**Background**

A university robotics team enters a Mars-analogue contest in the desert each year. It needs a wheeled, battery-driven rover with a manipulator arm and a camera mast. Operators out of sight drive it over rough ground, pick up samples and tools, and work at equipment panels. The team builds and repairs it itself.

**Goals**

- One rover a year.
- Drive at 0.8 m/s or more on level ground, turn on the spot, and move sideways along a panel without turning the body.
- Keep every wheel on the ground with one of them on a 200 mm rock. Leave at least 200 mm under the body.
- Climb a 25 degree slope fully loaded, and stay there without power.
- Lift 5 kg at the arm's full reach, which is at least 1 m from its shoulder to its fingertips. Pick objects up to 80 mm across off the ground. Work with the rover standing on a 10 degree slope.
- Carry 2 kg of samples.
- Give the operators a view from at least 1 m above the ground, and one of the gripper at work.
- Run for 1.5 hours at an average of 250 W, from 24 V.

**Constraints**

- Contest rule: no more than 50 kg, ready to drive.
- With its wheels straight and the arm left out, no more than 1.5 m long and 0.9 m wide, for doors and the van.
- One red button on the outside stops all drives without relying on software. Nothing may then sag or roll away.
- Fine windblown dust and full sun.
- A general job shop makes the parts as one-offs. It can't make moulds or dies within the season, and students assemble the rover with hand tools.

# The design

**What the ground and the load ask for**

I budget 49 kg for the rover. With 5 kg in the gripper and 2 kg of samples it weighs 56 kg, or 137 N a wheel. On 25 degrees each wheel needs 56 x 9.81 x sin 25 x 0.125 / 4 = 7.3 Nm with a 250 mm tyre. At the arm's shoulder, 5 kg at 1.10 m plus about 3.5 kg m of the arm's own weight makes 9.0 x 9.81 = 88 Nm. These two figures size most of the machine.

Sideways travel rules out skid steering. Six wheels would climb better, but a wheel motor weighs 0.70 kg and a tyre 0.98 kg, so two more corners add 3.4 kg before any structure. That breaks the mass limit. I take four wheels, each driven and each steered.

A rigid chassis on four wheels lifts one of them on the first rock. Springs would let the body sway under the arm. So each side gets a straight beam that rocks on a cross axle, and a bar across the rear makes the two beams turn in opposite directions. The body stays at the mean of their angles. A 200 mm rock under one wheel tilts its beam by asin(200/990) = 11.7 degrees against the other, or about 6 degrees each from the body. I allow 20. The links stand 485 mm from the pivot on the beams and 235 mm out on the bar, so 20 degrees of beam is 45 degrees of bar, where two pins land in the pivot plate.

**Getting a motor into a steered wheel**

A motor beside the wheel would stand out 120 mm with its brake and catch on rocks. I put a 90 W gearmotor inside the wheel: 0.17 Nm x 66 x 0.72 = 8 Nm rated, 20 Nm at peak. At 76 rpm it gives 1.0 m/s. The hub runs round the motor's sleeve on two 50 mm bore bearings, so the gearbox shaft carries torque only. A power-off brake holds 0.14 x 66 = 9.2 Nm.

The leg comes from the kingpin over the tyre and down its inner side, which leaves the outer face free for changing a wheel. It is a hollow milled core, 50 mm wide, closed by two welded 2 mm plates, because an open section would twist. I estimate 1.4 mm of give at the tyre's contact at peak torque, still to be tested.

The kingpin stands over the middle of the tyre, so steering only has to scrub the tread. If all the load rubs at the tread's edge, that is 137 x 0.8 x 0.049 = 5.4 Nm. A 14:1 gearmotor and a 38-tooth worm stage give 0.075 x 14 x 0.8 x 38 x 0.42 = 13 Nm. A planetary drive would be more efficient but would need a brake; the worm's lead angle of 3.7 degrees holds by itself. The kingpin is solid 20 mm 7075. Peak wheel torque puts 160 N on the ground 315 mm below its lower bearing, so 50 Nm and 64 MPa.

**An arm that holds 5 kg at full stretch**

Five axes are enough: base, shoulder, elbow, wrist pitch and roll. A sixth would add about another half kilogram, and the rover can sidle instead.

For shoulder and elbow I compare planetary and strain-wave reducers. One degree of play in a planetary head is 19 mm at the fingers, too much for a switch on a panel. The strain-wave units also bring their own crossed-roller bearings.

| Axis | Needed, Nm | Rated, Nm |
|---|---|---|
| Shoulder | 88 | 100 |
| Elbow | 39 | 52 |
| Wrist pitch | 14 | 18 |
| Base, on 10 degrees | 17 | 26 |

The base uses the steering's worm and wheel again, behind a 33:1 motor. Its 50 Nm peak pushes 50 / 0.0285 = 1.75 kN along the worm, so here the worm runs in angular-contact bearings.

The first upper-arm tube, 30 x 2 mm, takes all the lifting moment: about 79 Nm at the end of its lug, over 1,155 mm³, is 68 MPa. It lies 114 mm beside the forearm, so a load also twists it, which adds only about 4 MPa of shear. A second tube on the other side, free to turn at both ends, braces the elbow sideways.

The gripper's right- and left-handed screw closes both jaws together and holds without power. At 120 N, 5 kg needs a friction of 49 / 240 = 0.2 at the rubber pads.

**One of everything**

At one a year nothing repays a mould. The frame is sawn box tube, welded, and drilled afterwards so that its holes meet the sheets. Walls and decks are 1 mm laser-cut aluminium. A folded box without a frame would be lighter, but the arm's moment enters through the deck, and I want rails under the plinth. Housings, hubs and kingpins are milled or turned.

Covers, rims, wrist and gripper bodies are sintered nylon, which allows curved shells with bosses. Nylon creeps under screws, so the wheel screws clamp through metal sleeves, and dowels carry the wrist servos' torque. Motors, reducers, bearings, worm wheels, tyres, battery and cameras are bought.

**Power, stop and cables**

The 24 V, 20 Ah pack holds 480 Wh; 1.5 hours at 250 W takes 375. The stop button breaks one line that feeds both the main contactor and six brakes, on the wheels, shoulder and elbow.

The arm's supply climbs through the hollow base spindle. The arm's bundle is gripped at both ends of two loops: 250 mm at the shoulder, where 230 is needed, and 210 at the elbow, where 155 is. The corners' leads swing with the beams through arc slots in the side walls.

**Putting it together**

The frame, decks and arm base come first, then the floor with battery and boards, the axle and the walls. Steering heads are built on the bench, where their shims set the worms' end play. Beams, legs, wheels and differential follow, then the arm from the shoulder outward, and the mast last. The battery lifts out through a hatch with four screws. The floor is less handy: it comes off from below, with the rover on a trestle. If it lay under the heads of the axle blocks' bolts, these would have to come out first, which frees the body from its axle above whoever works below. So the floor has four 12 mm holes for them: the heads bear on the sleeves in the rails, and the bolts stay in.

**Check against the brief**

- Volume: one a year, met; no piece made here needs a mould or die. Screws, glue and ties go in with hand tools; for the pressed bearings and clinch nuts the forces must be worked out, or the shop fits them.
- Mass, 50 kg: missed on paper. The pieces come to just under 50 kg and the cables add about 0.8. Beams with 1.5 mm walls instead of 2 save 0.5 kg and a 1 mm floor 0.25; more pockets in the steering housings and some in the arm's cheeks must bring that to 1 kg, and the strength and stiffness of all these have to be worked out again. That leaves 0.2 kg for the guess in the cables and for a braked wrist roll, so the parts must be weighed, and more trimmed if they use it up.
- Size: met. 1.28 m from front tyres to rear aerial, 0.78 m wide.
- Speed: met, 1.0 m/s.
- Turning on the spot and sideways travel: met; each wheel steers 100 degrees either way.
- Rock of 200 mm: met for contact; climbing it depends on grip and is to be tested.
- Clearance: met, 254 mm under the belly camera. Beside the tyres, the blocks that guard the motor plugs clear only 103 mm.
- Slope of 25 degrees: staying there is met on hard ground, climbing isn't shown. With the mass at 50.8 kg the 7.3 Nm becomes 7.5, before rolling drag, against 8 driving and 9.2 braked. Drag of 3% of the load uses up the 8, so the wheels need a gearhead near 75:1, for 9.2 Nm and still 0.87 m/s, which the model lacks. Soft sand draws on the peak rating, and grip is to be tested.
- Arm: 5 kg at full reach met; 1.12 m to the fingertips; the fingers can reach 65 mm below the ground; jaws open 100 mm. The 10 degree slope is met with the arm straight out to the side: downhill, 49 x 0.318 less 4 for the arm and 4.2 for the load leaves 7.4 kg m to hold the rover down, against 54 x 0.6 x tan 10 = 5.7 even with its centre of gravity as high as the deck. Out over a corner it isn't shown: there the differential lets a wheel lift at a lever of 0.268 m instead of 0.318, which leaves only 4.7, so the reach must be limited there unless the true centre of gravity proves low enough. Steeper than about 15 the base works above its rating.
- Samples: the bin holds about 1.4 litres, so 2 kg fit only at 1.5 kg a litre, like dry sand; looser samples need a deeper bin. To be tested on rough ground.
- Views: met from the mast, in part at the gripper. The mast camera stands at 1.16 m, and one beside the elbow watches the gripper, though well off its axis over the bin. At full reach the gripper is some 80 degrees off, outside the 110 degree lens: straight ahead the deck cameras see it, to the right the mast's; to the left it needs another aim or a further camera.
- Run time at 24 V: met, with 78% of the pack's nominal energy.
- Stop: all drives lose power without software. Wheels, steering, base, shoulder, elbow, wrist pitch and jaws hold. Wrist roll has no brake, so an off-centre load may turn it: missed there. It needs a servo with a power-off brake, like the pitch servo's, which may make the wrist longer and heavier; once its size and mass are known, the arm's moments have to be worked out again. The model below has neither this servo, the wheels' slower gearheads nor the lighter parts that the mass limit asks for yet; all of them must be in it before it is released.
- Dust and sun: to be tested. The ball and roller bearings are sealed and deck leads pass glands. The radio box has vents below, and plain grommets would let its dust into the body, so the two between them have membranes, pierced for each lead and slit to let the mast camera's plug through. A bead of silicone, laid from inside before the side walls go on, closes the 1 mm gap in the rear wall round the tube that carries the mast; it must be cut before that wall comes off. Each side wall has the same gap round the axle's spacer; a bead laid from outside, before the beams go on, closes it.

One more point stays open: of the driven axes that turn, only the base has stop pins. Steering, shoulder, elbow and wrist rely on the controller for their limits. If it fails they can tear cables or hit the rover, so they need stops or limit switches, which have yet to be drawn.

design.py (build123d, millimetres) builds the pieces and their assembly, and ends with product, the parts list, where each made piece names the folder of its shop programs. Its other words: bodies: what moves as one, the first standing still; joins: how the copies of a body hold; joints: a tree, each at 0 in the pose drawn; stops: copies that meet at the end of a range; loops: pins that close a linkage; couples: gears, screws, belts and cables; rolls: how it runs on the floor; cables: drawn only; order: each copy with the way it comes from, and how far; show: about six seconds of the product at work; along: threaded on before the wire is fixed; yearly: how many are made in a year; spec: the ratings, loads, sizes and flows of such a product; drives: what moves each axis; tools: tool points with their payload. Part 1 of 6:

FILE: design.py
"""Four-wheel steered competition rover: two rockers on a differential bar, a five-axis arm and a camera mast."""

import math
from collections import defaultdict, namedtuple

from build123d import *


PX, NX, PY, NY, PZ, NZ = (1, 0, 0), (-1, 0, 0), (0, 1, 0), (0, -1, 0), (0, 0, 1), (0, 0, -1)
SIDES = (-1, 1)


def both(half):
    return -half, half


def grid(a, b):
    return [(i * a, j * b) for i in SIDES for j in SIDES]


def circle(d, count, first=0):
    return [polar(d / 2, first + 360 * k / count) for k in range(count)]


def polar(r, angle):
    return r * math.cos(math.radians(angle)), r * math.sin(math.radians(angle))


# Standard sizes
PITCH = {3: 0.5, 4: 0.7, 5: 0.8, 6: 1, 8: 1.25}
CLEAR = {3: 3.4, 4: 4.5, 5: 5.5, 6: 6.6, 8: 9}
PILOT, PILOT_DEPTH = {2.9: 2.3, 4.2: 3.3}, {2.9: 9, 4.2: 12.5}  # for thread-forming screws; in nylon they engage 2 d or more
CLINCH_HOLE = 5.4  # for an M4 self-clinching nut
SHEET_HOLE = 4.8  # clears a 4.2 screw
BEARINGS = {"688": (8, 10.6, 16, 5), "625": (5, 8.6, 16, 5), "6001": (12, 17.1, 28, 8), "7001": (12, 17.1, 28, 8), "6004": (20, 27, 42, 12), "6005": (25, 32, 47, 12),
            "6804": (20, 23.8, 32, 7), "6810": (50, 55, 65, 7)}  # bore, inner ring, outside, width
TIGHT, PRESS, GLUE = 0.01, 0.02, 0.3  # interference of a light press (k5, M7) and of a firm one (N7); play for epoxy in a printed hole
END_PLAY = 0.15  # between a pair of bearings and their caps
N_STUD, N_PITCH = 25.4 * 5 / 8, 25.4 / 24  # a type N jack's thread, 5/8-24 UNEF
EDGE = 0.4  # lead-in on turned edges
SHELL = 2.5  # wall of printed covers

# Body: a welded tube frame in sheet walls
FRAME_X, FRAME_Y, FRAME_LOW, FRAME_TOP = 238, 198, 310, 603
RAIL, RAIL_H, RAIL_WALL, LIGHT_WALL = 20, 30, 2, 1.5  # posts and cross rails have the lighter wall
RAIL_X, RAIL_Y = FRAME_X - RAIL / 2, FRAME_Y - RAIL / 2
CROSS_L, POST_L = 2 * (FRAME_Y - RAIL), FRAME_TOP - RAIL_H - FRAME_LOW - RAIL
POST_Z, POST_SCREW = FRAME_LOW + RAIL + POST_L / 2, 110
SKIN, FLOOR_T, WALL_TOP, WALL_END, DECK_FLANGE, DECK_SEAM = 1, 1.5, 581, 233, 22, 70
SEAM_STRIP = (DECK_SEAM - 7.5, DECK_SEAM + 16)  # laps the seam between the decks from below
DECK_Z = FRAME_TOP + SKIN
RAIL_SCREW, WALL_SCREW, CROSS_SCREW, DECK_SCREWS = 130, 105, 140, (-190, -10, 130)
OUTRIGGER, OUTRIGGER_ENDS = 30, (-464, -42)
CRUSH_D, WASHER_T = {5: 8, 6: 10}, 1.2  # sleeves keep bolts from crushing the tubes
OUTRIGGER_Z = FRAME_TOP - RAIL_H - OUTRIGGER / 2
GROMMET_HOLE, SMALL_GLAND, GLAND_H, CAMERA_LEAD = 16, 12, 15, 3.5  # the larger hole passes the cameras' M8 plugs
CAMERA_PLUG, CAMERA_SOCKET, PLUG_WAY = (10, 30), (8, 8), 11  # diameter and length of each, and the hole that the plug goes through
GLANDS = {"Deck gland": (GROMMET_HOLE, SKIN, CAMERA_LEAD), "Motor gland": (GROMMET_HOLE, SKIN, 5), "Floor gland": (GROMMET_HOLE, FLOOR_T, CAMERA_LEAD), "Wheel gland": (SMALL_GLAND, 2, 6)}  # hole, sheet, lead
CLIP_W, CLIP_BAND, BUNDLE = 9, 2, 10  # rubber-lined P-clips, and the arm's cables side by side
PIVOT_CABLE, PIVOT_ANGLES, PIVOT_SLOT = 43, (20, 160), 18  # the corners' cables swing with the beams, in arc slots round the axle
BOX_DEPTH, BOX_HALF, BOX_Z = 80, 168, (406, 578)
BOX_SCREWS = [(y, 490 + z) for y, z in grid(158, 72)]
BOX_CABLES, BOX_EXITS, RADIO_AT = [(60, 450), (90, 450)], [(-58, -45), (-58, -70)], (-60, 470)
BOX_LEADS = {"Wall grommet": [(3, 2.5, 5), (-3, 2.5, 3.5), (-3.5, -1.5, 3.5), (0, -4, CAMERA_LEAD), (3.5, -2, 3.5)], "Video grommet": [(-2, 0, 3), (2, 0, 2.8)]}  # each cable's place in its hole, as wire_mast lays it, and its diameter
STEREO_Z, STEREO_HALF, STEREO_SCREW = 545, 70, 60
BIN_X, BIN_Y, BIN_Z, BIN_TAPER = (70, 215), (262, 370), (403, 515), 12
HANGER_X, HANGER_WALL_Z, HANGER_BIN_Z, BIN_RIB = (105, 200), (500, 562), 495, 10
WALL_PLUG, BOX_PLUG, PLUG, PLUG_GRIP, CORNER_PLATE, BUMPER, BUMPER_AT = (188, 560), (-280, 558), 16, 1.3, 26, (14, 14, 3), (-151, 591)
STOP_AT, STOP_SCREW, STOP_CABLE = (-200, 92), 26, (-140, 112)  # the button stands 38 outside the circle that the turret sweeps
KEY_AT, DECK_CAMERAS, DECK_CABLE, DECK_GLAND_X = (18, -130), [(200, -160), (200, 160)], (130, -90), 105
BELLY_AT, BELLY_SCREW, BELLY_EYE, BELLY_BACK, BELLY_CABLE = (-18, 0), 22, 33, -2, (-68, 0)

# Inside the body
BATTERY, BATTERY_AT, HANDLE, FUSE_HOLDER, FUSE_AT = (140, 120, 85), (-141, -102), (110, 20, 42), (48, 26, 24), (-140, 8)
TRAY_FLOOR, TRAY_H, TRAY_WALL, TRAY_PLAY, TRAY_BOSSES, STRAP_W, STRAP_T = 4, 20, 3, 0.5, grid(55, 67), 25, 1.5
HATCH, HATCH_LID, HATCH_SCREWS = (148, 128), (160, 154), grid(60, 71)  # over the battery, which lifts out by its handle once its strap is undone
GASKET_T, GASKET_SET = 2, 1.4  # foam, free and squeezed
COMPUTER, RADIO, CONTACTOR, CONVERTER = (115, 111, 36), (130, 90, 32), (46, 46, 58), (54, 70, 30)
COMPUTER_AT, COMPUTER_SCREWS = (-125, 95), [(-45, 0), (45, 0)]
RACK_AT, RACK, RACK_T, RACK_BOSS, RACK_SCREWS, RACK_RIBS = (116, 0), (192, 336), 3, 12, grid(88, 160), (-68, 68)
BOARD_T, MOTOR_BOARD, POWER_BOARD, ENCODER_BOARD, BOARD_INSET = 1.6, (90, 70), (130, 80), (58, 20), 4
MOTOR_PLUGS = {"supply": (37.5, 14), "phases": (-14, 25), "pair": (18.5, 25), "chain": (31.2, 26), "brake": (-29.5, 29), "second brake": (5, 29),
               "hall": (-29, -30.5), "encoder": (-15.5, -30.5), "angle": (-4, -30.5), "ssi": (9.5, -30.5), "second ssi": (25, -30.5), "can": (41, -17)}
POWER_PLUGS = {"minus": (-52, -25), "plus": (-55, 9), "contactor": (-55, -8), "drive": (-29, 4), "converter": (-28, 30), "stop": (-4, 30), "coil": (14, 30), "can": (35, 30)}
POWER_OUTLETS, POWER_CAN_Y, ENCODER_PLUG = [(-34 + 14 * k, -28) for k in range(7)], -35, (14, -4)
RACK_BOARDS, RACK_POWER, CONTACTOR_AT, CONVERTER_AT, UNIT_SCREW = [(50, -105), (50, 0), (50, 105)], (-45, 0), (-45, -120), (-45, 115), 32

# Rockers and differential
AXLE_Z, AXLE_D, AXLE_TUBE, AXLE_BORE, AXLE_L, AXLE_PLAY, BLOCK_T, BLOCK_SCREW = 345, 20, 22, 14, 710, 0.1, 19, 21
BEAM_L, BEAM_W, BEAM_H, BEAM_WALL, BEAM_Y = 1060, 40, 60, 2, 235
HALF_BASE, HALF_TRACK = 495, 318
HUB_D, HUB_FLANGE, HUB_SCREWS, COLLAR_L, COLLAR_SET = 40, 16, circle(56, 4, 45), 11, 6
COLLAR_Y, SPACER_Y, SPACER_D = BEAM_Y + BEAM_W / 2 + HUB_FLANGE, (RAIL_Y + BLOCK_T / 2, BEAM_Y - BEAM_W / 2 - 2 - END_PLAY), 24  # each rocker runs between a spacer and a pinned collar
BEAM_CABLE_TOP, BEAM_CABLE_LOW, BEAM_CABLE_D = 435, 265, 18
LINK_X, LINK_Y, BAR_HALF, BAR_Z, BAR_T, BALL_W, LINK_SPACER = -485, 200, 235, 565, 10, 9, 10.5
BAR_X = OUTRIGGER_ENDS[0] - BAR_T - 2  # the bar's front face
ROCKER_SWING, BAR_SWING, BAR_STOP_R, BAR_STOP_D = 20, 45, 30, 10  # the rod ends tilt 9 of their 13 degrees
LINK_L, LINK_THREAD, ROD_END_L = 184, 16, 30

# Steering head, about the kingpin at beam height
MODULE, WORM_TEETH, WORM_PITCH_D, WORM_FACE, WORM_Y, WORM_WHEEL_D = 1.5, 38, 23, 14, 40, 61
BACKLASH, WORM_SHIM = 0.08, 0.5  # off the worm's thread: 0.2 degrees at the wheel. The shim is peeled until 6001s have 0.02 of play, 7001s 0.02 of preload
WORM_LEAD, LEAD_ANGLE = math.pi * MODULE, math.degrees(math.atan(MODULE / WORM_PITCH_D))
WORM_HALF, WORM_START, WORM_END, WORM_STUB = 15, -4.25 * WORM_LEAD, 51, 10
WORM_NECK, WORM_CHAMFER = 16, 3.5  # the thread's ends are chamfered to below its root, so that it runs out blunt
HEAD_HALF, HEAD_H, HEAD_ROOM = 36, 30, 63
HEAD_BACK = HALF_TRACK - BEAM_Y - BEAM_W / 2
WORM_BEARINGS = (WORM_SHIM - HEAD_HALF, HEAD_HALF - 6)
WORM_SEATS = (WORM_BEARINGS[0] + BEARINGS["6001"][3], WORM_BEARINGS[1] + BEARINGS["6001"][3])  # where each bearing ends, toward the motor
COUPLING_D, COUPLING_Z, COUPLING_HUB, TENON, CLAMP_SCREW = 20, (40, 68), 10, (5, 3), 7.3  # an Oldham coupling passes neither thrust nor side load to the gearhead
WORM_KEY, WORM_KEY_Z, WORM_KEY_SEAT = (3, 3, 10), COUPLING_Z[0] + COUPLING_HUB / 2, 3.2
HEAD_SCREWS, CAP_SCREWS, COVER_SCREWS, FLANGE_SCREW, ENCODER_SCREW, SPACER_L = grid(22, 20), grid(30, 20), [(0, -28), (0, 50)], 25, 25, 8
CAP_T, CAP_PILOT, CAP_SPIGOT, FLANGE_T, FLANGE_W, WORM_CAP_T = 7, 4, 12, 6, 44, 5
SEAL_Z, HEAD_FOOT = -6, 15
MOUNT_D, MOUNT_WALL, MOUNT_END, MOUNT_SCREWS = 39, (72, 76), 122, circle(18, 3, 30)
MOUNT_SPOT_D, MOUNT_SPOT_Y = 8, 15.5  # a spot face, on which the drill of the access hole starts square
STEER_MOTOR_L, BASE_MOTOR_L, MOTOR_PILOT, MOTOR_SHAFT = 129, 108, 12, (8, 18)
KINGPIN_D, KINGPIN_ENDS, KINGPIN_PIN, PIN_HALF = 20, (-77, 35), -61, 15
KEY, KEY_Z, KEY_SEAT, KEYWAY_TO = (6, 4, 20), 3.5, 7.5, 11.7  # two square-ended keys to a worm wheel: 42 MPa on its bronze at the base's rated torque, 82 at its peak
KEY_SLOT, KEY_PLACES = (*KEY[:2], KEY[2] + KEY[0]), [Rot(0, 0, angle) for angle in (0, 180)]
COVER_X, COVER_Y = (-38, 90), (-38, 103)
HOOD_X, HOOD_Y, HOOD_TOP, HOOD_BOARD, HOOD_BOARD_Z, LID_SCREWS = (-38, 120), (-45, 94), 75, (30, 55), 50, [(-28, -35), (-28, 84)]
LOOP_EXIT, ENCODER_WINDOW, LID_CATCH_Z, HOOD_CREASE = (24, 42), (64, 30), 66, 56

# Wheel, along its axle
TYRE_R, TYRE_W, TREAD_HALF, TREADS, BEAD_D, RIM_D, RIM_HALF, RIM_WEB = 125, 146, 49, 24, 127, 155, 62, 6  # 5 inch kart bead seat
SLEEVE_D, SLEEVE_BORE, SLEEVE_BACK, SLEEVE_FRONT, SLEEVE_FLANGE, FOOT_D, FOOT_T = 50, 43, -48, 52, 8, 84, 16
WHEEL_BEARINGS, WHEEL_HUB_D, WHEEL_FLANGE_D, CUP_FRONT = (-29, 8), 72, 102, 64
HOT_PRESS = 0.04  # keeps the 6810 bearings tight in aluminium up to 70 C
CUP_BOSS, CUP_KEY, WHEEL_CLIP = (CUP_FRONT - 6, CUP_FRONT + 5), (4, 7.8), WHEEL_BEARINGS[1] + BEARINGS["6810"][3]
CLIP_D, CLIP_T, CLIP_GROOVE = 47, 2, 2.15  # DIN 471 for a 50 shaft
WHEEL_MOTOR_L, WHEEL_BRAKE, WHEEL_SOCKET, MOTOR_PLUG = 103, (32, 17), (9, 12), (12, 24)  # a gearhead of 70 and a flat motor of 33; then diameter and length of each
WHEEL_MOTOR_END = SLEEVE_FRONT - 4 - WHEEL_MOTOR_L - WHEEL_BRAKE[1]
WHEEL_SCREWS, DRIVE_SCREWS = circle(90, 6), circle(35, 4, 45)
FOOT_SCREWS, LIMITER_D = [polar(35, a) for a in (25, 155, 205, 335)], 8  # metal sleeves take the wheel screws' preload off the nylon rims
BRACKET_W, BRACKET_Z, CLAMP_T, CLAMP_GAP, CLAMP_SCREWS = 50, (143, 175), 18, 0.5, grid(17, 9)
CLAMP_Z = sum(BRACKET_Z) / 2
BRACKET_BACK, BRACKET_THROAT, BRACKET_SWEEP = (-88, 62), (-72, 34), 135  # each curve's centre along x, and its radius
BRACKET_WALL, BRACKET_WEB, BRACKET_SKIN, BRACKET_LEDGE, BRACKET_HEAD, BRACKET_CORNER = 3, 1.5, 2, 1, 20, 9  # a closed box
BRACKET_SOLE, BRACKET_FOOT, BRACKET_VENT, BRACKET_CLIP = 31.5, (-38, 42), (-86, 42), -10
ARM_TIE, KNEE_TIE, KNEE_DEPTH = (-64, CLAMP_Z), (-127.8, 111), 44.4
WHEEL_LEAD = 6  # its loop of 290, gripped at both ends, stays 30 off the tread at any steering angle
PLUG_BLOCK, PLUG_SCREWS = (44, 48, 14), grid(17, 19)

# Arm base, about its axis at the worm's height
BASE_Z, BASE_LOW, BASE_TOP, BASE_BACK, PLINTH_T = 640, -23, 22, 72, 6.5
PLINTH_SCREWS, BASE_BEARING_Z, SPINDLE_TOP, SPINDLE_BORE = grid(52, 26), -50, 29, 12
SPINDLE_SCREWS, SPINDLE_THREAD, THREAD_RUN_OUT, TURRET_T = circle(46, 6), 11, 2, 8  # the nut's thread runs out inside the lower bearing
LINER_D, LINER_L, LINER_HEAD, LINER_SQUEEZE = 14, 8, (17, 6), 0.6  # soft bushes at the spindle's mouths, where the cables twist
SPINDLE_LEADS = [(2.2, 6.5), (-3.7, CAMERA_LEAD)]  # each cable's place in the bore, and its diameter
BASE_RANGE, BASE_STOP_R, BASE_STOP_D, BASE_STOP_L = (-243, 72), 62, 8, 14  # a pin under the turret meets two on the housing before the arm meets the mast
BASE_STOP_SPREAD = 180 - (BASE_RANGE[1] - BASE_RANGE[0]) / 2 - 2 * math.degrees(math.asin(BASE_STOP_D / 2 / BASE_STOP_R))
BASE_STOPS, TURRET_STOP = [polar(BASE_STOP_R, 90 + side * BASE_STOP_SPREAD) for side in SIDES], polar(BASE_STOP_R, 90 - sum(BASE_RANGE) / 2)

# Arm: x runs along the pitch axes from the forearm's plane, y along each link
ARM_X, SHOULDER_Y, SHOULDER_Z = 59, 56, 736
UPPER_L, FORE_L, FORE_OFFSET, SHOULDER_POSE, FORE_POSE = 505, 355, 60, 20, -67
CUBE_LOW, CUBE_TOP, CUBE_BACK, CUBE_FRONT, CUBE_X, BACK_T = BASE_Z + SPINDLE_TOP + TURRET_T - SHOULDER_Z, 60, -75, 36, (-56, 78), 6
CHEEK_X, CHEEK_T, OUTER_CHEEK_T, DRIVE_CHEEK_FRONT, PLATE_END = -26, 10, 8, 56, CUBE_X[1] + 3
CHEEK_MID = (CHEEK_X + CHEEK_T / 2, CUBE_X[1] - OUTER_CHEEK_T / 2)
CHEEK_FEET, CHEEK_BACKS, SHROUD_SCREWS, SHROUD_DROP, SHROUD_T = (-58, -22, 24), (-40, 44), (-35, 35), 100, 1.5
CONTROL_MID, CONTROL_BOX, CONTROL_DEPTH, CONTROL_BOARD_Z, CONTROL_SCREWS = 12, (108, 104), 28, 17, [(0, -44), (0, 44)]
DUCT_SCREW, DUCT_CABLE, CHEEK_CABLES, CHEEK_HOLE = (-62, -10), (-62, -27), [(-62, -20), (-62, 10)], 14
CHEEK_LEADS = {"Supply grommet": 6.5, "Bundle grommet": BUNDLE, "Duct grommet": 4.5}
WINDOW, PLUG_COVER, PLUG_COVER_WALL = (76, 68), (28, 76), 2  # the motor board's plugs look through the back plate into a closed box
GUARD, GUARD_T, GUARD_SCREWS = (116, 24), 4, (-40, 40)
Reducer = namedtuple("Reducer", "flange body height screws output output_screws output_pins hub_r ratio set_angle")
SHOULDER_GEAR = Reducer(107, 86, 38, circle(96, 6), 63, circle(42, 6), circle(42, 3, 30), 32, 120, 270)  # size 25 strain wave unit; its three dowels bear the peak torque at 53 MPa on the lug
ELBOW_GEAR = Reducer(93, 72, 33, circle(82, 6, 30), 52, circle(32, 6), [], 27, 100, 180)  # size 20 strain wave unit
GEAR_PILOT, GEAR_SPIGOT, GEAR_FLANGE_T, OUTPUT_PILOT = 48, 2.5, 10, 14
PIN_ROOM = 0.1  # the pilot alone centres a lug; its dowel holes have room for the scatter of the reducer's
WAVE_HUB, WAVE_SET = (18, -9), -CHEEK_T / 2  # the wave generator's set screw lies between the two spigots, under an access hole
ARM_SLEEVE_SCREWS, ARM_MOTOR_SCREWS, ARM_MOTOR_X, ARM_MOTOR_L, ENCODER_L = circle(62, 4, 45), circle(26, 3, 30), -12, {"shoulder": 136, "elbow": 108}, 14
TUBE_X, TUBE_D, FORE_D, TUBE_WALL = (-114, 49), 30, 40, 2
LUG_T, LUG_W, LUG_L, LUG_WEB, TUBE_START, LUG_PIN = 38, 40, 90, 10, 42, 68
IDLER_RIB, SNAP_GROOVE, SNAP_RING = 4, (66.2, 1.6), (61.6, 1.5)  # flat snap ring SB 65: the groove's diameter and width, the ring's bore and thickness
DRUM_D, DRUM_X, DRUM_LIGHT_X = 126, (-157, -69), -90
ELBOW_HALF, ELBOW_BLOCK, ELBOW_COVER_R, ELBOW_COVER_SCREWS = 45, (36, 85), 59, [(-37, 37), (37, 37)]
FORE_END, FORE_PIN = FORE_L - 42, FORE_L - 62
SHROUD_FEET, GUIDE_ANGLE, GUIDE_TOP, GUIDE_CLIP = [polar(42, a) for a in (240, 300)], 200, 65, (-10, 5.5)
TUBE_STRAPS, FORE_STRAP, HOLDER_HALF, HOLDER_TOP, HOLDER_CLIP, HOLDER_RAMP = (150, 280, 300, 320, 398), 122, 14, 25, (13, -64), 30
ARM_CAMERA, ARM_CAMERA_PITCH, ARM_CAMERA_TOE = (-25, 2, 44), -104, 15  # beside the elbow, it looks down the middle of the forearm's swing
ARM_POD_SIDE, ARM_POD_OFFSET, ARM_POD_ENDS, ARM_POD_SEAT, ARM_POD_EAR = 38, -30, (-10, 52), 18, (58, 26, 16)
LANES = {"motor": (2.3, -0.5), "wrist": (-2.3, -0.5), "camera": (0, 2.9), "encoder": (0, -3.5), "light": (3, 2.6)}  # each cable's place in the arm's bundle
CONDUIT_D, CONDUIT_ENDS, CONDUIT_R, CONDUIT_BEND, CONDUIT_CAP = 16, (85, 255), 22, 130, (19, 14)

# Wrist and gripper
PITCH_D, PITCH_X, WRIST_D, WRIST_BACK, YOKE_T, PIN_HEAD, PIN_SCREWS = 70, (-26, 34), 78, -34, 9, 3, circle(18, 2)
SERVO_SCREWS, SERVO_OUTPUT, SERVO_OUTPUT_SCREWS = circle(48, 4, 45), 50, circle(38, 4, 45)
SERVO_PINS, SERVO_OUTPUT_PINS, SERVO_PIN_HOLE, SERVO_PIN_DEPTH = circle(48, 4), circle(38, 4), 5.02, 8  # dowels carry the servos' torque into the nylon, at 12 MPa at the pitch's peak and 4 at the roll's
ROLL_D, ROLL_Z, ROLL_CUP_D, BRIDGE_Z, ROLL_CABLE_Z, WRIST_CABLE = 60, (-100, -52), 70, -43, -64, (-14, 225)
GRIP_WAY, GRIP_WAY_ANGLE, GRIP_BEND, GRIP_LOOP_TILT = (4.5, 7), 292.5, 11, 37  # the gripper's lead reaches the roll servo's bore by a groove under the yoke's bridge, midway between a dowel and a screw
GRIP_Z, GRIP_T, GRIP_HALF, GRIP_W, END_T, GRIP_SCREWS = -166, 6, 79, 40, 7, grid(23.5, 24)
SCREW_Z, GRIP_TEETH, GRIP_BACKLASH, ROD_X, ROD_Z, SCREW_LEAD, NUT_D, END_SCREW = -184, 32, 0.1, 14, -204, 1.5, 12, (11, -167)
GRIP_MOTOR_Z, GRIP_RIB, GRIP_MOTOR_SCREW, GEAR_Y, GEAR_FACE, GEAR_L, GEAR_SET = SCREW_Z + GRIP_TEETH, (-10, -7), 8.5, -4.5, 5, 11, 8
CARRIAGE_L, CARRIAGE_Z, JAW_OPEN, JAW_STROKE, JAW_INSET, FINGER_L, PAD_T, FINGER_SCREWS = 22, (-211, -174), 40, 50, 7, 57, 3, [(0, 12.5), (0, 23)]
FINGER_KNEE, FINGER_BORE = 22, 8.6
GUIDE_NOSE, GUIDE_D, BUSH = -22, 10, (6.06, 8, 6)  # each jaw's guide tube reaches past the middle, on a rod of its own

# Mast, along its own axis
MAST_FOOT, MAST_LEAN, MAST_D, MAST_WALL, MAST_ENDS, MAST_BOLTS, MAST_BASE_T = (-314, 607), 17.5, 35, 1.5, (-12, 535), (-360, -268), 18
MAST_SOCKET, MAST_SLEEVE, MAST_HEAD, MAST_LIGHT, MAST_TIES, MAST_PINS = 62, 398, 465, (80, 392), (100, 190, 300, 372), (35, 480)
HEAD_L, FIN, FIN_HALF, FIN_SCREWS = 84, [(0, -3), (-160, -3), (-182, 75), (-24, 79)], 20, [(-150, 8), (-65, 69)]
ANTENNA_AT, ANTENNA_L, SHELF_T, SHELF_WEB, ANTENNA_STUD, AERIALS = (-31, 48, 66), 538, 16, 6, 26, [(-170, -6, -12), (-156, 6, -2)]
STOP_BOX, SLEEVE_SCREW = (70, 68, 34), (-45, 455)
PATCH, PATCH_AT = (30, 30, 9), (-110, -1, 60)  # the satellite antenna looks up through the fin's nylon roof
TRANSMITTER, TRANSMITTER_AT, FIN_CABLE, AERIAL_Z, AERIAL_D = (54, 32, 16), (-112, 36), -66, 66, 6.4
CAMERA, LENS, CAMERA_PLAY, POD_H, POD_EYE, POD_BACK, POD_SPIGOT = (28, 28, 24), (16, 10), 0.2, 58, 33, -10, (16, 12)
POD_LOCK_Z = 8.5  # a pod is aimed on its spigot and locked by a screw
POD_DIP, POD_PAN, CAMERA_WALL = 15, -140, 3.8  # the mast's pod pans on an upright spigot, and sees the ground from 1 m out to the horizon

SECTIONS, HOLES, POCKETS = [], [], []  # the turned sections, machined holes and pockets of the piece last built, which the programs read
Drilling = namedtuple("Drilling", "kind at way d depth through sink")


def seat(origin, z=PZ, x=None):
    return Plane(origin, x_dir=x, z_dir=z).location


def on_x(points, x):
    return [(x, a, b) for a, b in points]


def on_y(points, y):
    return [(a, y, b) for a, b in points]


def on_z(points, z):
    return [(a, b, z) for a, b in points]


def about(centre, points):
    return [(centre[0] + a, centre[1] + b) for a, b in points]


def board_holes(size):
    return grid(size[0] / 2 - BOARD_INSET, size[1] / 2 - BOARD_INSET)


def outline(points, plane=Plane.XY, radius=0):
    with BuildSketch(plane) as sketch:
        with BuildLine():
            Polyline(*points, close=True)
        make_face()
        if radius:
            fillet(sketch.vertices(), radius)
    return sketch.sketch


def section(points, edge=EDGE):
    """Half section (r, z) of a round piece, anticlockwise, with its square outside edges broken."""
    broken = []
    for a, b, c in zip(points[-1:] + points, points, points[1:] + points[:1]):
        before, after = Vector(b) - Vector(a), Vector(c) - Vector(b)
        if edge and b[0] and before.normalized().cross(after.normalized()).Z > 0.99 and min(before.length, after.length) > 2.2 * edge:
            broken += [tuple(Vector(b) + way.normalized() * edge)[:2] for way in (-before, after)]
        else:
            broken.append(b)
    SECTIONS.append(broken)
    return outline(broken, Plane.XZ)


def stepped(outside, inside=None, edge=EDGE):
    """Half section from steps: z, diameter, z, diameter ... z, outside and inside."""
    def run(steps):
        return [(steps[k] / 2, steps[k + end]) for k in range(1, len(steps), 2) for end in SIDES]
    return section(run(outside) + run(inside or (outside[0], 0, outside[-1]))[::-1], edge)


def rod(points, way, d, length, mode=Mode.ADD):
    with Locations(*[seat(p, way) for p in points]):
        Cylinder(d / 2, length, align=(Align.CENTER, Align.CENTER, Align.MIN), mode=mode)


def cut(points, way, d, length):
    rod(points, way, d, length, Mode.SUBTRACT)


def cone(points, way, d, length, end=0):
    with Locations(*[seat(p, way) for p in points]):
        Cone(d / 2, end / 2, length, align=(Align.CENTER, Align.CENTER, Align.MIN), mode=Mode.SUBTRACT)


def block(x, y, z, mode=Mode.ADD):
    with Locations((sum(x) / 2, sum(y) / 2, sum(z) / 2)):
        Box(abs(x[1] - x[0]), abs(y[1] - y[0]), abs(z[1] - z[0]), mode=mode)


def holes(kind, points, way, d, depth, through=False, sink=0):
    """Machined holes from their mouths along way: "drill", "ream", "tap", or "bore" with a flat floor. Blind ones end in the drill's point."""
    HOLES.extend(Drilling(kind, p, way, d, depth, through, sink) for p in points)
    cut(points, way, d, depth)
    if sink:
        cone(points, way, sink, (sink - d) / 2, d)
    if not through and kind != "bore":
        core, floor = {"tap": (d - PITCH.get(d, 0), depth + 2 * PITCH.get(d, 0)), "ream": (d - 0.2, depth + 1), "drill": (d, depth)}[kind]
        if floor > depth:
            cut(points, way, core, floor)
        cone([Vector(p) + Vector(way) * floor for p in points], way, core, 0.3 * core)


def pocket(x, y, z, way, radius=5):
    """A pocket between the limits x, y and z, milled along way."""
    POCKETS.append((x, y, z, way, radius))
    with BuildPart() as room:
        block(x, y, z)
        fillet(room.edges().filter_by(Axis((0, 0, 0), way)), radius)
    add(room.part, mode=Mode.SUBTRACT)


def bosses(points, way, length, screw=2.9):
    """Printed bosses that grow from points along way, with pilot holes from their free ends."""
    rod(points, way, 2.6 * screw, length)
    cut([Vector(p) + Vector(way) * length for p in points], -Vector(way), PILOT[screw], PILOT_DEPTH[screw])


def slab(width, height, radius, plane=Plane.XY, centre=(0, 0)):
    with BuildSketch(plane) as sketch:
        with Locations(centre):
            RectangleRounded(width, height, radius)
    return sketch.sketch


def arc_slot(radius, swing, width):
    """What a pin or a cable sweeps as it swings each way from +x."""
    with BuildSketch() as sketch:
        with BuildLine(mode=Mode.PRIVATE) as path:
            CenterArc((0, 0), radius, -swing, 2 * swing)
        SlotArc(path.wire(), width)
    return sketch.sketch


def box_section(width, height, wall, plane):
    with BuildSketch(plane) as sketch:
        RectangleRounded(width, height, wall)
        Rectangle(width - 2 * wall, height - 2 * wall, mode=Mode.SUBTRACT)
    return sketch.sketch


def gear_outline(module, teeth, backlash, plane, shift=0):
    """Involute teeth, 20 degrees, one tooth on +x; shift in mm."""
    pitch_r, pressure = module * teeth / 2, math.radians(20)
    base_r, root_r, tip_r = pitch_r * math.cos(pressure), pitch_r + shift - 1.25 * module, pitch_r + shift + module

    def half_angle(r):
        roll = math.acos(min(base_r / r, 1))
        return math.degrees(math.pi / (2 * teeth) + (shift * math.tan(pressure) - backlash / 2) / pitch_r + math.tan(pressure) - pressure - math.tan(roll) + roll)

    with BuildSketch(plane) as sketch:
        with BuildLine():
            for k in range(teeth):
                mid, step = 360 * k / teeth, 360 / teeth
                rise, fall = ([polar(r, mid + side * half_angle(r)) for r in (root_r, pitch_r + shift, tip_r)] for side in SIDES)
                ThreePointArc(*rise)
                Line(rise[-1], fall[-1])
                ThreePointArc(*fall)
                Line(fall[0], polar(root_r, mid + step - half_angle(root_r)))
        make_face()
    return sketch.sketch


# ---------------------------------------------------------------- Frame and body

def make_bottom_rail():
    with BuildPart() as p:
        extrude(box_section(RAIL, RAIL, RAIL_WALL, Plane.YZ), FRAME_X, both=True)
        holes("drill", [(s * RAIL_SCREW, 0, -RAIL / 2) for s in SIDES], PZ, PILOT[4.2], RAIL_WALL, True)
        holes("drill", [(s * WALL_SCREW, -RAIL / 2, 0) for s in SIDES], PY, PILOT[4.2], RAIL_WALL, True)
        holes("drill", [(s * BLOCK_SCREW, 0, RAIL / 2) for s in SIDES], NZ, CLEAR[6], RAIL_WALL, True)
        holes("drill", [(s * BLOCK_SCREW, 0, -RAIL / 2) for s in SIDES], PZ, CRUSH_D[6] + 0.2, RAIL_WALL, True)
    return p.part


def make_top_rail():
    with BuildPart() as p:
        extrude(box_section(RAIL, RAIL_H, RAIL_WALL, Plane.YZ), FRAME_X, both=True)
        holes("drill", [(x, 0, RAIL_H / 2) for x in DECK_SCREWS], NZ, PILOT[4.2], RAIL_WALL, True)
        holes("drill", [(x, RAIL / 2, 0) for x in HANGER_X], NY, PILOT[4.2], RAIL_WALL, True)
    return p.part


def cross_rail(height):
    with BuildPart() as p:
        extrude(box_section(RAIL, height, LIGHT_WALL, Plane.XZ), CROSS_L / 2, both=True)
        holes("drill", [(0, s * CROSS_SCREW, height / 2) for s in SIDES], NZ, PILOT[4.2], LIGHT_WALL, True)
    return p.part


def make_bottom_cross_rail():
    return cross_rail(RAIL)


def make_top_cross_rail():
    return cross_rail(RAIL_H)


def make_arm_rail():
    with BuildPart() as p:
        extrude(box_section(RAIL, RAIL_H, RAIL_WALL, Plane.XZ), CROSS_L / 2, both=True)
        holes("drill", [(0, y, RAIL_H / 2) for x, y in PLINTH_SCREWS if x > 0], NZ, CLEAR[6], RAIL_WALL, True)
        holes("drill", [(0, y, -RAIL_H / 2) for x, y in PLINTH_SCREWS if x > 0], PZ, CRUSH_D[6] + 0.2, RAIL_WALL, True)
    return p.part


def make_post():
    with BuildPart() as p:
        extrude(box_section(RAIL, RAIL, LIGHT_WALL, Plane.XY), POST_L / 2, both=True)
        holes("drill", [(RAIL / 2, 0, z) for z in both(POST_SCREW)], NX, PILOT[4.2], LIGHT_WALL, True)
        holes("drill", [(0, RAIL / 2, z) for z in both(POST_SCREW)], NY, PILOT[4.2], LIGHT_WALL, True)
    return p.part


def make_outrigger():
    with BuildPart() as p:
        extrude(box_section(OUTRIGGER, OUTRIGGER, RAIL_WALL, Plane.YZ.offset(OUTRIGGER_ENDS[0])), OUTRIGGER_ENDS[1] - OUTRIGGER_ENDS[0])
        holes("drill", [(x, 0, OUTRIGGER / 2) for x in MAST_BOLTS], NZ, CLEAR[5], RAIL_WALL, True)
        holes("drill", [(x, 0, -OUTRIGGER / 2) for x in MAST_BOLTS], PZ, CRUSH_D[5] + 0.2, RAIL_WALL, True)
    return p.part


def make_pivot_plate():
    """Closes the outrigger and carries the differential's pivot. The bar's two pins land together in its four seats, with 1.45 kN each when the rover hangs on them."""
    with BuildPart() as p:
        extrude(slab(42, 58, 3), BAR_T)
        for angle in (0, 180):
            extrude(arc_slot(BAR_STOP_R, BAR_SWING - 0.5, BAR_STOP_D + 0.6).rotate(Axis.Z, angle), BAR_T, mode=Mode.SUBTRACT)
        holes("tap", [(0, 0, 0)], PZ, 8, BAR_T, True)
    return p.part


FLOOR_SCREWS = grid(RAIL_SCREW, RAIL_Y) + grid(RAIL_X, CROSS_SCREW)
TRAY_SCREWS, FUSE_SCREWS = about(BATTERY_AT, TRAY_BOSSES), about(FUSE_AT, [(x, 0) for x in both(UNIT_SCREW)])
SIDE_SCREWS = about((0, POST_Z), grid(RAIL_X, POST_SCREW)) + [(s * WALL_SCREW, FRAME_LOW + RAIL / 2) for s in SIDES]
END_SCREWS = about((0, POST_Z), grid(RAIL_Y, POST_SCREW))
HANGER_SCREWS = [(x, z) for x in HANGER_X for z in HANGER_WALL_Z]
TAB_SCREWS = [(x, FRAME_TOP - RAIL_H / 2) for x in HANGER_X]
CORNER_SCREWS = [(x, POST_Z + POST_SCREW) for x in both(RAIL_X)]
SLOT_PLACES = [Pos(0, AXLE_Z) * Rot(0, 0, angle) for angle in PIVOT_ANGLES]
REAR_DECK_SCREWS = [(x, y) for x in DECK_SCREWS[:2] for y in both(RAIL_Y)] + [(-RAIL_X, y) for y in both(CROSS_SCREW)]
FRONT_DECK_SCREWS = [(DECK_SCREWS[2], y) for y in both(RAIL_Y)] + [(RAIL_X, y) for y in both(CROSS_SCREW)]
CAMERA_GLANDS = [(DECK_GLAND_X, y) for _, y in DECK_CAMERAS]
STOP_SCREWS = about(STOP_AT, [(0, y) for y in both(STOP_SCREW)])
BELLY_SCREWS = about(BELLY_AT, [(0, y) for y in both(BELLY_SCREW)])


def pierce(*sets, sheet=SKIN):
    for points, d in sets:
        cut(on_z(points, 0), PZ, d, sheet)


def make_floor():
    """The heads of the axle blocks' bolts pass through it, so that they stay in when it comes off."""
    with BuildPart() as p:
        extrude(slab(2 * FRAME_X, 2 * FRAME_Y, 2), FLOOR_T)
        pierce((FLOOR_SCREWS + about(RACK_AT, RACK_SCREWS) + BELLY_SCREWS + TRAY_SCREWS, SHEET_HOLE), (grid(BLOCK_SCREW, RAIL_Y), 12), (FUSE_SCREWS, CLINCH_HOLE),
               (about(COMPUTER_AT, COMPUTER_SCREWS), CLEAR[4]), ([BELLY_CABLE], GROMMET_HOLE), sheet=FLOOR_T)
    return p.part


def side_wall(left):
    """Drawn flat: x along the rover, y its height."""
    with BuildPart() as p:
        extrude(slab(2 * WALL_END, WALL_TOP - FRAME_LOW, 2, centre=(0, (WALL_TOP + FRAME_LOW) / 2)), SKIN)
        if left:  # a tab takes the bin's pull to the top rail
            extrude(slab(HANGER_X[1] - HANGER_X[0] + 40, 36, 4, centre=(sum(HANGER_X) / 2, WALL_TOP)), SKIN)
        else:
            pierce(([WALL_PLUG], PLUG))
        pierce((SIDE_SCREWS + (HANGER_SCREWS + TAB_SCREWS) * left, SHEET_HOLE), ([(0, AXLE_Z)], SPACER_D + 2))
        for place in SLOT_PLACES:
            extrude(arc_slot(PIVOT_CABLE, ROCKER_SWING, PIVOT_SLOT).moved(place), SKIN, mode=Mode.SUBTRACT)
    return p.part


def make_left_wall():
    return side_wall(True)


def make_right_wall():
    return side_wall(False)


def make_corner_plate():
    """About its screw; it spreads the head's load on the wall's top corner."""
    with BuildPart() as p:
        extrude(slab(CORNER_PLATE, CORNER_PLATE, 2, centre=(WALL_END - RAIL_X - CORNER_PLATE / 2, 0)), SKIN)
        pierce(([(0, 0)], SHEET_HOLE))
    return p.part


def end_wall():
    return slab(2 * (FRAME_Y + SKIN), WALL_TOP - FRAME_LOW, 2, centre=(0, (WALL_TOP + FRAME_LOW) / 2))


def make_front_wall():
    with BuildPart() as p:
        extrude(end_wall(), SKIN)
        pierce((END_SCREWS + [(y, STEREO_Z) for y in both(STEREO_SCREW)], SHEET_HOLE), ([(0, STEREO_Z)], GROMMET_HOLE))
    return p.part


def make_rear_wall():
    with BuildPart() as p:
        extrude(end_wall(), SKIN)
        block(both(OUTRIGGER / 2 + 1), (OUTRIGGER_Z - OUTRIGGER / 2 - 1, WALL_TOP), (0, SKIN), Mode.SUBTRACT)
        pierce((END_SCREWS + BOX_SCREWS, SHEET_HOLE), (BOX_CABLES, GROMMET_HOLE), (about(RADIO_AT, COMPUTER_SCREWS), CLEAR[4]))
    return p.part


def flange(plane, edge, length, t=SKIN):
    """Section of a sheet's flange, bent down with its inner face at edge."""
    side, bend = math.copysign(1, edge), edge - math.copysign(t, edge)
    with BuildSketch(plane) as sketch:
        with Locations((bend, -t)):
            Circle(2 * t)
            Circle(t, mode=Mode.SUBTRACT)
            Rectangle(2 * t, 2 * t, align=(Align.MIN if side > 0 else Align.MAX, Align.MIN), mode=Mode.INTERSECT)
        with Locations((edge + side * t / 2, -t)):
            Rectangle(t, length - 2 * t, align=(Align.CENTER, Align.MAX))
    return sketch.sketch


def make_rear_deck():
    with BuildPart() as p:
        block((-FRAME_X, DECK_SEAM), both(FRAME_Y), (0, SKIN))
        for edge in both(FRAME_Y + SKIN):
            extrude(flange(Plane.YZ.offset(-FRAME_X), edge, DECK_FLANGE), DECK_SEAM + FRAME_X, dir=PX)
        extrude(flange(Plane.XZ, -FRAME_X - SKIN, DECK_FLANGE), FRAME_Y, both=True)
        pierce((REAR_DECK_SCREWS, SHEET_HOLE), (PLINTH_SCREWS, CLEAR[6]), ([(0, 0)], 86), (STOP_SCREWS, CLEAR[4]), ([STOP_CABLE], GROMMET_HOLE), ([KEY_AT], 22.5),
               (about(BATTERY_AT, HATCH_SCREWS), CLINCH_HOLE))
        extrude(slab(*HATCH, 3, centre=BATTERY_AT), SKIN, mode=Mode.SUBTRACT)
    return p.part


def make_hatch():
    with BuildPart() as p:
        extrude(slab(*HATCH_LID, 10), SKIN)
        pierce((HATCH_SCREWS, CLEAR[4]))
    return p.part


def make_hatch_gasket():
    with BuildPart() as p:
        extrude(slab(*HATCH_LID, 10) - slab(*HATCH, 3), GASKET_T)
        pierce((HATCH_SCREWS, CLEAR[4]), sheet=GASKET_T)
    return p.part


def make_seam_strip():
    with BuildPart() as p:
        extrude(slab(SEAM_STRIP[1] - SEAM_STRIP[0], CROSS_L - 1, 2, centre=(sum(SEAM_STRIP) / 2, 0)), SKIN)
    return p.part


def make_front_deck():
    with BuildPart() as p:
        block((DECK_SEAM + 1, FRAME_X), both(FRAME_Y), (0, SKIN))
        extrude(flange(Plane.XZ, FRAME_X + SKIN, DECK_FLANGE), FRAME_Y, both=True)
        pierce((FRONT_DECK_SCREWS, SHEET_HOLE), (DECK_CAMERAS, CLEAR[4]), ([DECK_CABLE] + CAMERA_GLANDS, GROMMET_HOLE))
    return p.part


def make_battery_tray():
    """Its walls stop the battery on all four sides; the strap passes under its floor."""
    length, width = (side + 2 * TRAY_PLAY for side in BATTERY[:2])
    with BuildPart() as p:
        extrude(slab(length + 2 * TRAY_WALL, width + 2 * TRAY_WALL, 6), TRAY_H)
        rod(on_z(TRAY_BOSSES, 0), PZ, 11, TRAY_H - 4)
        extrude(slab(length, width, 3, Plane.XY.offset(TRAY_FLOOR)), TRAY_H, mode=Mode.SUBTRACT)
        chamfer(p.faces().sort_by(Axis.Z)[-1].inner_wires()[0].edges(), 2)
        for s in SIDES:
            extrude(slab(46, width - 16, 6, centre=(s * 40, 0)), TRAY_FLOOR, mode=Mode.SUBTRACT)
            block(both(STRAP_W / 2 + 1), (s * BATTERY[1] / 2, s * width), (0, TRAY_H), Mode.SUBTRACT)
        block(both(STRAP_W / 2 + 1), both(width), (0, STRAP_T + 0.2), Mode.SUBTRACT)
        cut(on_z(TRAY_BOSSES, 0), PZ, PILOT[4.2], PILOT_DEPTH[4.2])
    return p.part


RACK_HOLES = [h for at in RACK_BOARDS for h in about(at, board_holes(MOTOR_BOARD))] + about(RACK_POWER, board_holes(POWER_BOARD[::-1]))
UNIT_SCREWS = [(x + dx, y) for x, y in (CONTACTOR_AT, CONVERTER_AT) for dx in both(UNIT_SCREW)]


def make_board_rack():
    with BuildPart() as p:
        extrude(slab(*RACK, 6), RACK_T)
        extrude(slab(*RACK, 6) - slab(RACK[0] - 4, RACK[1] - 4, 4), RACK_BOSS - 2)
        block(both(1), both(RACK[1] / 2), (0, RACK_BOSS - 2))
        for y in RACK_RIBS:
            block(both(RACK[0] / 2), (y - 1, y + 1), (0, RACK_BOSS - 2))
        for at in RACK_BOARDS:
            extrude(slab(MOTOR_BOARD[0] - 24, MOTOR_BOARD[1] - 10, 6, centre=at), RACK_T, mode=Mode.SUBTRACT)
        extrude(slab(POWER_BOARD[1] - 24, POWER_BOARD[0] - 10, 6, centre=RACK_POWER), RACK_T, mode=Mode.SUBTRACT)
        bosses(on_z(RACK_HOLES, 0), PZ, RACK_BOSS)
        bosses(on_z(UNIT_SCREWS, 0), PZ, RACK_BOSS, 4.2)
        bosses(on_z(RACK_SCREWS, 0), PZ, RACK_BOSS + 0.5, 4.2)
    return p.part


def board(size, points):
    with BuildPart() as p:
        extrude(slab(*size, 2), BOARD_T)
        cut(on_z(points, 0), PZ, 3.2, BOARD_T)
    return p.part


def make_motor_board():
    return board(MOTOR_BOARD, board_holes(MOTOR_BOARD))


def make_power_board():
    return board(POWER_BOARD, board_holes(POWER_BOARD))


def make_encoder_board():
    return board(ENCODER_BOARD, [(x, 0) for x in both(ENCODER_SCREW)])


def make_radio_box():
    """Its open side lies on the rear wall, at x = 0."""
    mid, height, saddle = sum(BOX_Z) / 2, BOX_Z[1] - BOX_Z[0], OUTRIGGER_Z - OUTRIGGER / 2 - 14
    with BuildPart() as p:
        extrude(slab(2 * BOX_HALF, height, 6, Plane.YZ, (0, mid)), -BOX_DEPTH)
        fillet(p.faces().sort_by(Axis.X)[0].edges(), 5)
        block((-BOX_DEPTH, 0), both(OUTRIGGER / 2 + 1), (saddle, BOX_Z[1]), Mode.SUBTRACT)
        extrude(slab(2 * BOX_HALF - 4, height - 4, 4, Plane.YZ, (0, mid)) - outline([(-18, saddle - 2), (18, saddle - 2), (18, BOX_Z[1]), (-18, BOX_Z[1])], Plane.YZ), 2 - BOX_DEPTH, dir=PX, mode=Mode.SUBTRACT)
        for y, z in BOX_SCREWS:
            block((-14, 0), (y - math.copysign(6, y), math.copysign(BOX_HALF - 1, y)), (z - 6, z + 6))
        cut(on_x(BOX_SCREWS, 0), NX, PILOT[4.2], PILOT_DEPTH[4.2])
        cut([(BOX_PLUG[0] + FRAME_X + SKIN, -BOX_HALF, BOX_PLUG[1])], PY, PLUG, 2)
        cut([(BOX_PLUG[0] + FRAME_X + SKIN, PLUG_GRIP - BOX_HALF, BOX_PLUG[1])], PY, PLUG + 2, 2)
        cut(on_z(BOX_EXITS, BOX_Z[1]), NZ, GROMMET_HOLE, 2)
        for y in range(-120, 121, 20):  # vents
            block((-60, -20), (y - 2, y + 2), (BOX_Z[0], BOX_Z[0] + 2), Mode.SUBTRACT)
    return p.part


def make_stereo_hood():
    """About the camera's line of sight, from the front wall at x = 0."""
    with BuildPart() as p:
        extrude(outline([(0, -26), (34, -26), (51, -15), (51, 15), (34, 24), (0, 28)], Plane.XZ), STEREO_HALF, both=True)
        fillet(p.edges().filter_by(Axis.Y).filter_by(lambda e: e.center().X > 40 or e.center().X > 1 and e.center().Z > 0), 9)
        for s in SIDES:
            extrude(outline([(0, -48), (16, -48), (34, -26), (0, -26)], Plane.XZ.offset(s * (STEREO_HALF - 11))), 11, both=True)
        fillet([e for f in p.faces().filter_by(Axis.Y) if abs(f.center().Y) > STEREO_HALF - 1 for e in f.edges() if e.center().X > 1], 5)
        block((0, 20), both(STEREO_SCREW - 8), both(22.5), Mode.SUBTRACT)
        for s in SIDES:
            block((15, 42), (s * 48, s * (STEREO_HALF - 4)), both(15), Mode.SUBTRACT)
        extrude(slab(90.6, 25.6, 12, Plane.YZ.offset(25)), 26, mode=Mode.SUBTRACT)
        cut([(20, 0, 0)], PX, 14, 5)
        cut([(20, y, 0) for y in both(22.5)], PX, CLEAR[3], 5)
        cut([(0, y, 0) for y in both(STEREO_SCREW)], PX, PILOT[4.2], PILOT_DEPTH[4.2])
    return p.part


def camera_pocket(plane):
    return slab(CAMERA[0] + 2 * CAMERA_PLAY, CAMERA[1] + 2 * CAMERA_PLAY, 3, plane)


BELLY_CAMERA_SCREW = (BELLY_BACK + CAMERA[2] / 2, 0, -52)


def make_belly_pod():
    with BuildPart() as p:
        extrude(slab(44, 62, 6), -PILOT_DEPTH[4.2])
        extrude(slab(44, 38, 6), BELLY_CAMERA_SCREW[2])
        fillet(p.faces().sort_by(Axis.Z)[0].edges(), 3)
        extrude(camera_pocket(Plane((BELLY_BACK, 0, -BELLY_EYE), x_dir=PY, z_dir=PX)), CAMERA[2], mode=Mode.SUBTRACT)
        cut([(BELLY_BACK, 0, -BELLY_EYE)], NX, PLUG_WAY, CAMERA[2])  # the camera slides in with its plug on
        cut([(0, y, 0) for y in both(BELLY_SCREW)], NZ, PILOT[4.2], PILOT_DEPTH[4.2])
        cut([BELLY_CAMERA_SCREW], PZ, CLEAR[4], 6)
    return p.part

def bin_level(z, inset):
    """The bin's section at height z; its wall toward the rover is upright."""
    taper = BIN_TAPER * (BIN_Z[1] - z) / (BIN_Z[1] - BIN_Z[0])
    length, width = BIN_X[1] - BIN_X[0] - 2 * (taper + inset), BIN_Y[1] - BIN_Y[0] - taper - 2 * inset
    return slab(length, width, 10 - inset, Plane.XY.offset(z), (sum(BIN_X) / 2, (sum(BIN_Y) - taper) / 2))


def make_bin():
    """For 2 kg of samples; it hangs on two inner ribs."""
    with BuildPart() as hollow:
        loft([bin_level(z, 2) for z in (BIN_Z[0] + 2, BIN_Z[1] + 1)])
        for x in HANGER_X:
            block((x - 6, x + 6), (BIN_Y[0], BIN_Y[0] + BIN_RIB), (BIN_Z[0], HANGER_BIN_Z + 10), Mode.SUBTRACT)
    with BuildPart() as p:
        loft([bin_level(z, 0) for z in BIN_Z])
        extrude(bin_level(BIN_Z[1], -5), -7, dir=PZ)
        extrude(bin_level(BIN_Z[1] - 38, -1.5), -3, dir=PZ)
        add(hollow.part, mode=Mode.SUBTRACT)
        cut([(x, BIN_Y[0], HANGER_BIN_Z) for x in HANGER_X], PY, SHEET_HOLE, BIN_RIB)
    return p.part


def make_bin_hanger():
    wall = FRAME_Y + SKIN
    with BuildPart() as p:
        extrude(outline([(wall, 485), (BIN_Y[0], 485), (BIN_Y[0], 505), (BIN_Y[0] - 7, 505), (BIN_Y[0] - 7, 535), (wall + 18, 573), (wall, 573)], Plane.YZ), 6, both=True)
        extrude(outline([(wall + 17, 507), (BIN_Y[0] - 18, 507), (BIN_Y[0] - 18, 530), (wall + 17, 555)], Plane.YZ, 3), 6, both=True, mode=Mode.SUBTRACT)
        cut([(0, wall, z) for z in HANGER_WALL_Z], PY, PILOT[4.2], PILOT_DEPTH[4.2])
        cut([(0, BIN_Y[0], HANGER_BIN_Z)], NY, PILOT[4.2], PILOT_DEPTH[4.2])
    return p.part


# ---------------------------------------------------------------- Rockers and differential

def make_axle():
    """Both ends are turned down for blocks and bearings; the collars' screws stand in its two holes."""
    end, shoulder = AXLE_L / 2, RAIL_Y - BLOCK_T / 2 - 0.5
    with BuildPart() as p:
        revolve(stepped((-end, AXLE_D, -shoulder, AXLE_TUBE, shoulder, AXLE_D, end), (-end, AXLE_BORE, end), 0.8), Axis.Z)
        holes("drill", [(0, AXLE_D / 2, z) for z in both(COLLAR_Y + COLLAR_SET)], NY, 5.1, (AXLE_D - AXLE_BORE) / 2 + 1, True)
    return p.part


def make_axle_block():
    low = FRAME_LOW + RAIL - AXLE_Z
    with BuildPart() as p:
        extrude(outline([(-29, low), (29, low), (29, 6), (12, 19), (-12, 19), (-29, 6)], radius=2), BLOCK_T)
        holes("bore", [(0, 0, BLOCK_T)], NZ, AXLE_D + AXLE_PLAY, BLOCK_T, True, AXLE_D + 1)  # the play takes up 0.3 degrees of the welded frame's twist
        holes("tap", [(x, low, BLOCK_T / 2) for x in both(BLOCK_SCREW)], PY, 6, 16)
        holes("tap", [(0, 19, BLOCK_T / 2)], NY, 6, 10, True)
    return p.part


def make_axle_collar():
    with BuildPart() as p:
        revolve(stepped((0, 23.4, 1, 32, COLLAR_L), (0, AXLE_D + 0.04, COLLAR_L)), Axis.Z)
        holes("tap", [(16, 0, COLLAR_SET)], NX, 5, 7, True)
    return p.part


def make_axle_spacer():
    length = SPACER_Y[1] - SPACER_Y[0]
    with BuildPart() as p:
        revolve(stepped((0, SPACER_D, length), (0, AXLE_D + AXLE_PLAY, length)), Axis.Z)
    return p.part


PIVOT_HOLES = [polar(PIVOT_CABLE, angle) for angle in PIVOT_ANGLES]


def make_beam():
    """The steering heads lie on its -y side."""
    face, heads = BEAM_W / 2, [h for x in both(HALF_BASE) for h in about((x, 0), HEAD_SCREWS)]
    with BuildPart() as p:
        extrude(box_section(BEAM_W, BEAM_H, BEAM_WALL, Plane.YZ), BEAM_L / 2, both=True)
        holes("bore", [(0, -face, 0)], PY, HUB_D, BEAM_W, True)
        holes("drill", on_y(heads, -face), PY, CLEAR[6], BEAM_WALL, True)
        holes("drill", on_y(HUB_SCREWS, -face), PY, CLEAR[5], BEAM_WALL, True)
        holes("drill", on_y(heads + HUB_SCREWS, face), NY, 11, BEAM_WALL, True, 11 + 2 * EDGE)  # the screws go in through these
        holes("drill", [(x, face, 0) for x in both(LINK_X)], NY, 6.1, BEAM_WALL, True)
        holes("drill", on_y(PIVOT_HOLES, face), NY, GROMMET_HOLE, BEAM_WALL, True)
        holes("drill", [(x, 0, BEAM_H / 2) for x in both(BEAM_CABLE_TOP)], NZ, BEAM_CABLE_D, BEAM_WALL, True)
        holes("drill", [(x, 0, -BEAM_H / 2) for x in both(BEAM_CABLE_LOW)], PZ, GROMMET_HOLE, BEAM_WALL, True)
    return p.part


def make_pivot_hub():
    inner = -BEAM_W - 2
    with BuildPart() as p:
        revolve(stepped((inner, HUB_D - 0.1, 0, 68, HUB_FLANGE), (inner, 32 - PRESS, inner + 7, 28, HUB_FLANGE - 13, 35, HUB_FLANGE - 12, 42 - PRESS, HUB_FLANGE)), Axis.Z)
        holes("tap", on_z(HUB_SCREWS, 0), PZ, 5, HUB_FLANGE, True)
    return p.part


def make_differential_bar():
    with BuildPart() as p:
        extrude(outline([(-BAR_HALF - 11, -10), (0, -16), (BAR_HALF + 11, -10), (BAR_HALF + 11, 10), (0, 16), (-BAR_HALF - 11, 10)], radius=8), BAR_T)
        holes("ream", [(0, 0, BAR_T)], NZ, 14 - PRESS, BAR_T, True)
        holes("ream", [(y, 0, BAR_T) for y in both(BAR_STOP_R)], NZ, BAR_STOP_D - PRESS, BAR_T, True)
        holes("tap", [(y, 0, BAR_T) for y in both(BAR_HALF)], NZ, 6, BAR_T, True)
    return p.part


def make_link_rod():
    with BuildPart() as p:
        revolve(stepped((0, 6, LINK_L), edge=0.5), Axis.Z)
    return p.part


def make_link_spacer():
    with BuildPart() as p:
        revolve(section([(3.05, 0), (9, 0), (9, 2.5), (4.3, LINK_SPACER - 3), (4.3, LINK_SPACER), (3.05, LINK_SPACER)], 0.2), Axis.Z)
    return p.part


# ---------------------------------------------------------------- Steering heads

def head_outline(back, z, radius=20):
    with BuildSketch(Plane.XY.offset(z)) as sketch:
        with Locations((0, (back - HEAD_HALF) / 2)):
            Rectangle(2 * HEAD_HALF, back + HEAD_HALF)
        fillet(sketch.vertices().group_by(Axis.Y)[0], radius)
        chamfer(sketch.vertices().group_by(Axis.Y)[-1], 1)
    return sketch.sketch


def make_steering_housing():
    with BuildPart() as p:
        extrude(head_outline(HEAD_BACK, -HEAD_H), HEAD_FOOT)
        extrude(head_outline(HEAD_BACK, -HEAD_H, HEAD_HALF - 1), 2 * HEAD_H)
        pocket(both(20), (25, 45), (16, HEAD_H), NZ)  # under the cover and against the beam
        pocket(both(15), (56.5, HEAD_BACK), both(25), NY)
        holes("bore", [(0, 0, -HEAD_H)], PZ, HEAD_ROOM, HEAD_H + 13, sink=HEAD_ROOM + 1)
        holes("bore", [(0, 0, 13)], PZ, 42, 13, sink=43)
        holes("bore", [(0, 0, 26)], PZ, 35, HEAD_H - 26, True)
        holes("bore", [(HEAD_HALF, WORM_Y, 0)], NX, 28, 2 * HEAD_HALF, True, 29)
        holes("tap", on_z(CAP_SCREWS, -HEAD_H), PZ, 4, 11)
        holes("tap", on_z(COVER_SCREWS, HEAD_H), NZ, 4, 9)
        holes("tap", [(x, 0, HEAD_H) for x in both(ENCODER_SCREW)], NZ, 3, 8)
        holes("tap", on_y(HEAD_SCREWS, HEAD_BACK), NY, 6, 12)
        for s in SIDES:
            holes("tap", [(s * HEAD_HALF, WORM_Y, z) for z in both(FLANGE_SCREW)], (-s, 0, 0), 4, 10)
    return p.part


def make_kingpin_cap():
    with BuildPart() as p:
        revolve(stepped((-CAP_T, 82, 0, HEAD_ROOM - 0.05, CAP_PILOT, 50, CAP_SPIGOT), (-CAP_T, 24, SEAL_Z, 30 - PRESS, SEAL_Z + 5, 35, -END_PLAY, 42, CAP_SPIGOT)), Axis.Z)
        holes("drill", on_z(CAP_SCREWS, -CAP_T), PZ, CLEAR[4], CAP_T, True)
    return p.part


def key_shape(size, floor, z):
    """A round-ended key or its seat, on the +x side of a shaft along z."""
    with BuildPart() as p:
        with BuildSketch(Plane((floor, 0, z), x_dir=PY, z_dir=PX)):
            SlotOverall(size[2], size[0], rotation=90)
        extrude(amount=size[1])
    return p.part


def keyseats(z):
    slot = key_shape((KEY_SLOT[0], 2 * KEY_SLOT[1], KEY_SLOT[2]), KEY_SEAT, z)
    add([slot.moved(place) for place in KEY_PLACES], mode=Mode.SUBTRACT)


def make_kingpin():
    low, top = KINGPIN_ENDS
    with BuildPart() as p:
        revolve(stepped((low, KINGPIN_D + TIGHT, CAP_SPIGOT - HEAD_H, 26, -WORM_FACE / 2, KINGPIN_D + TIGHT, 27, 12, top)), Axis.Z)
        holes("drill", [(0, 0, top)], NZ, 6.1, 3)  # for the encoder's magnet, which is poled across its diameter
        keyseats(KEY_Z)
        holes("ream", [((KINGPIN_D + TIGHT) / 2, 0, KINGPIN_PIN)], NX, 5 - PRESS, KINGPIN_D + TIGHT, True)
    return p.part
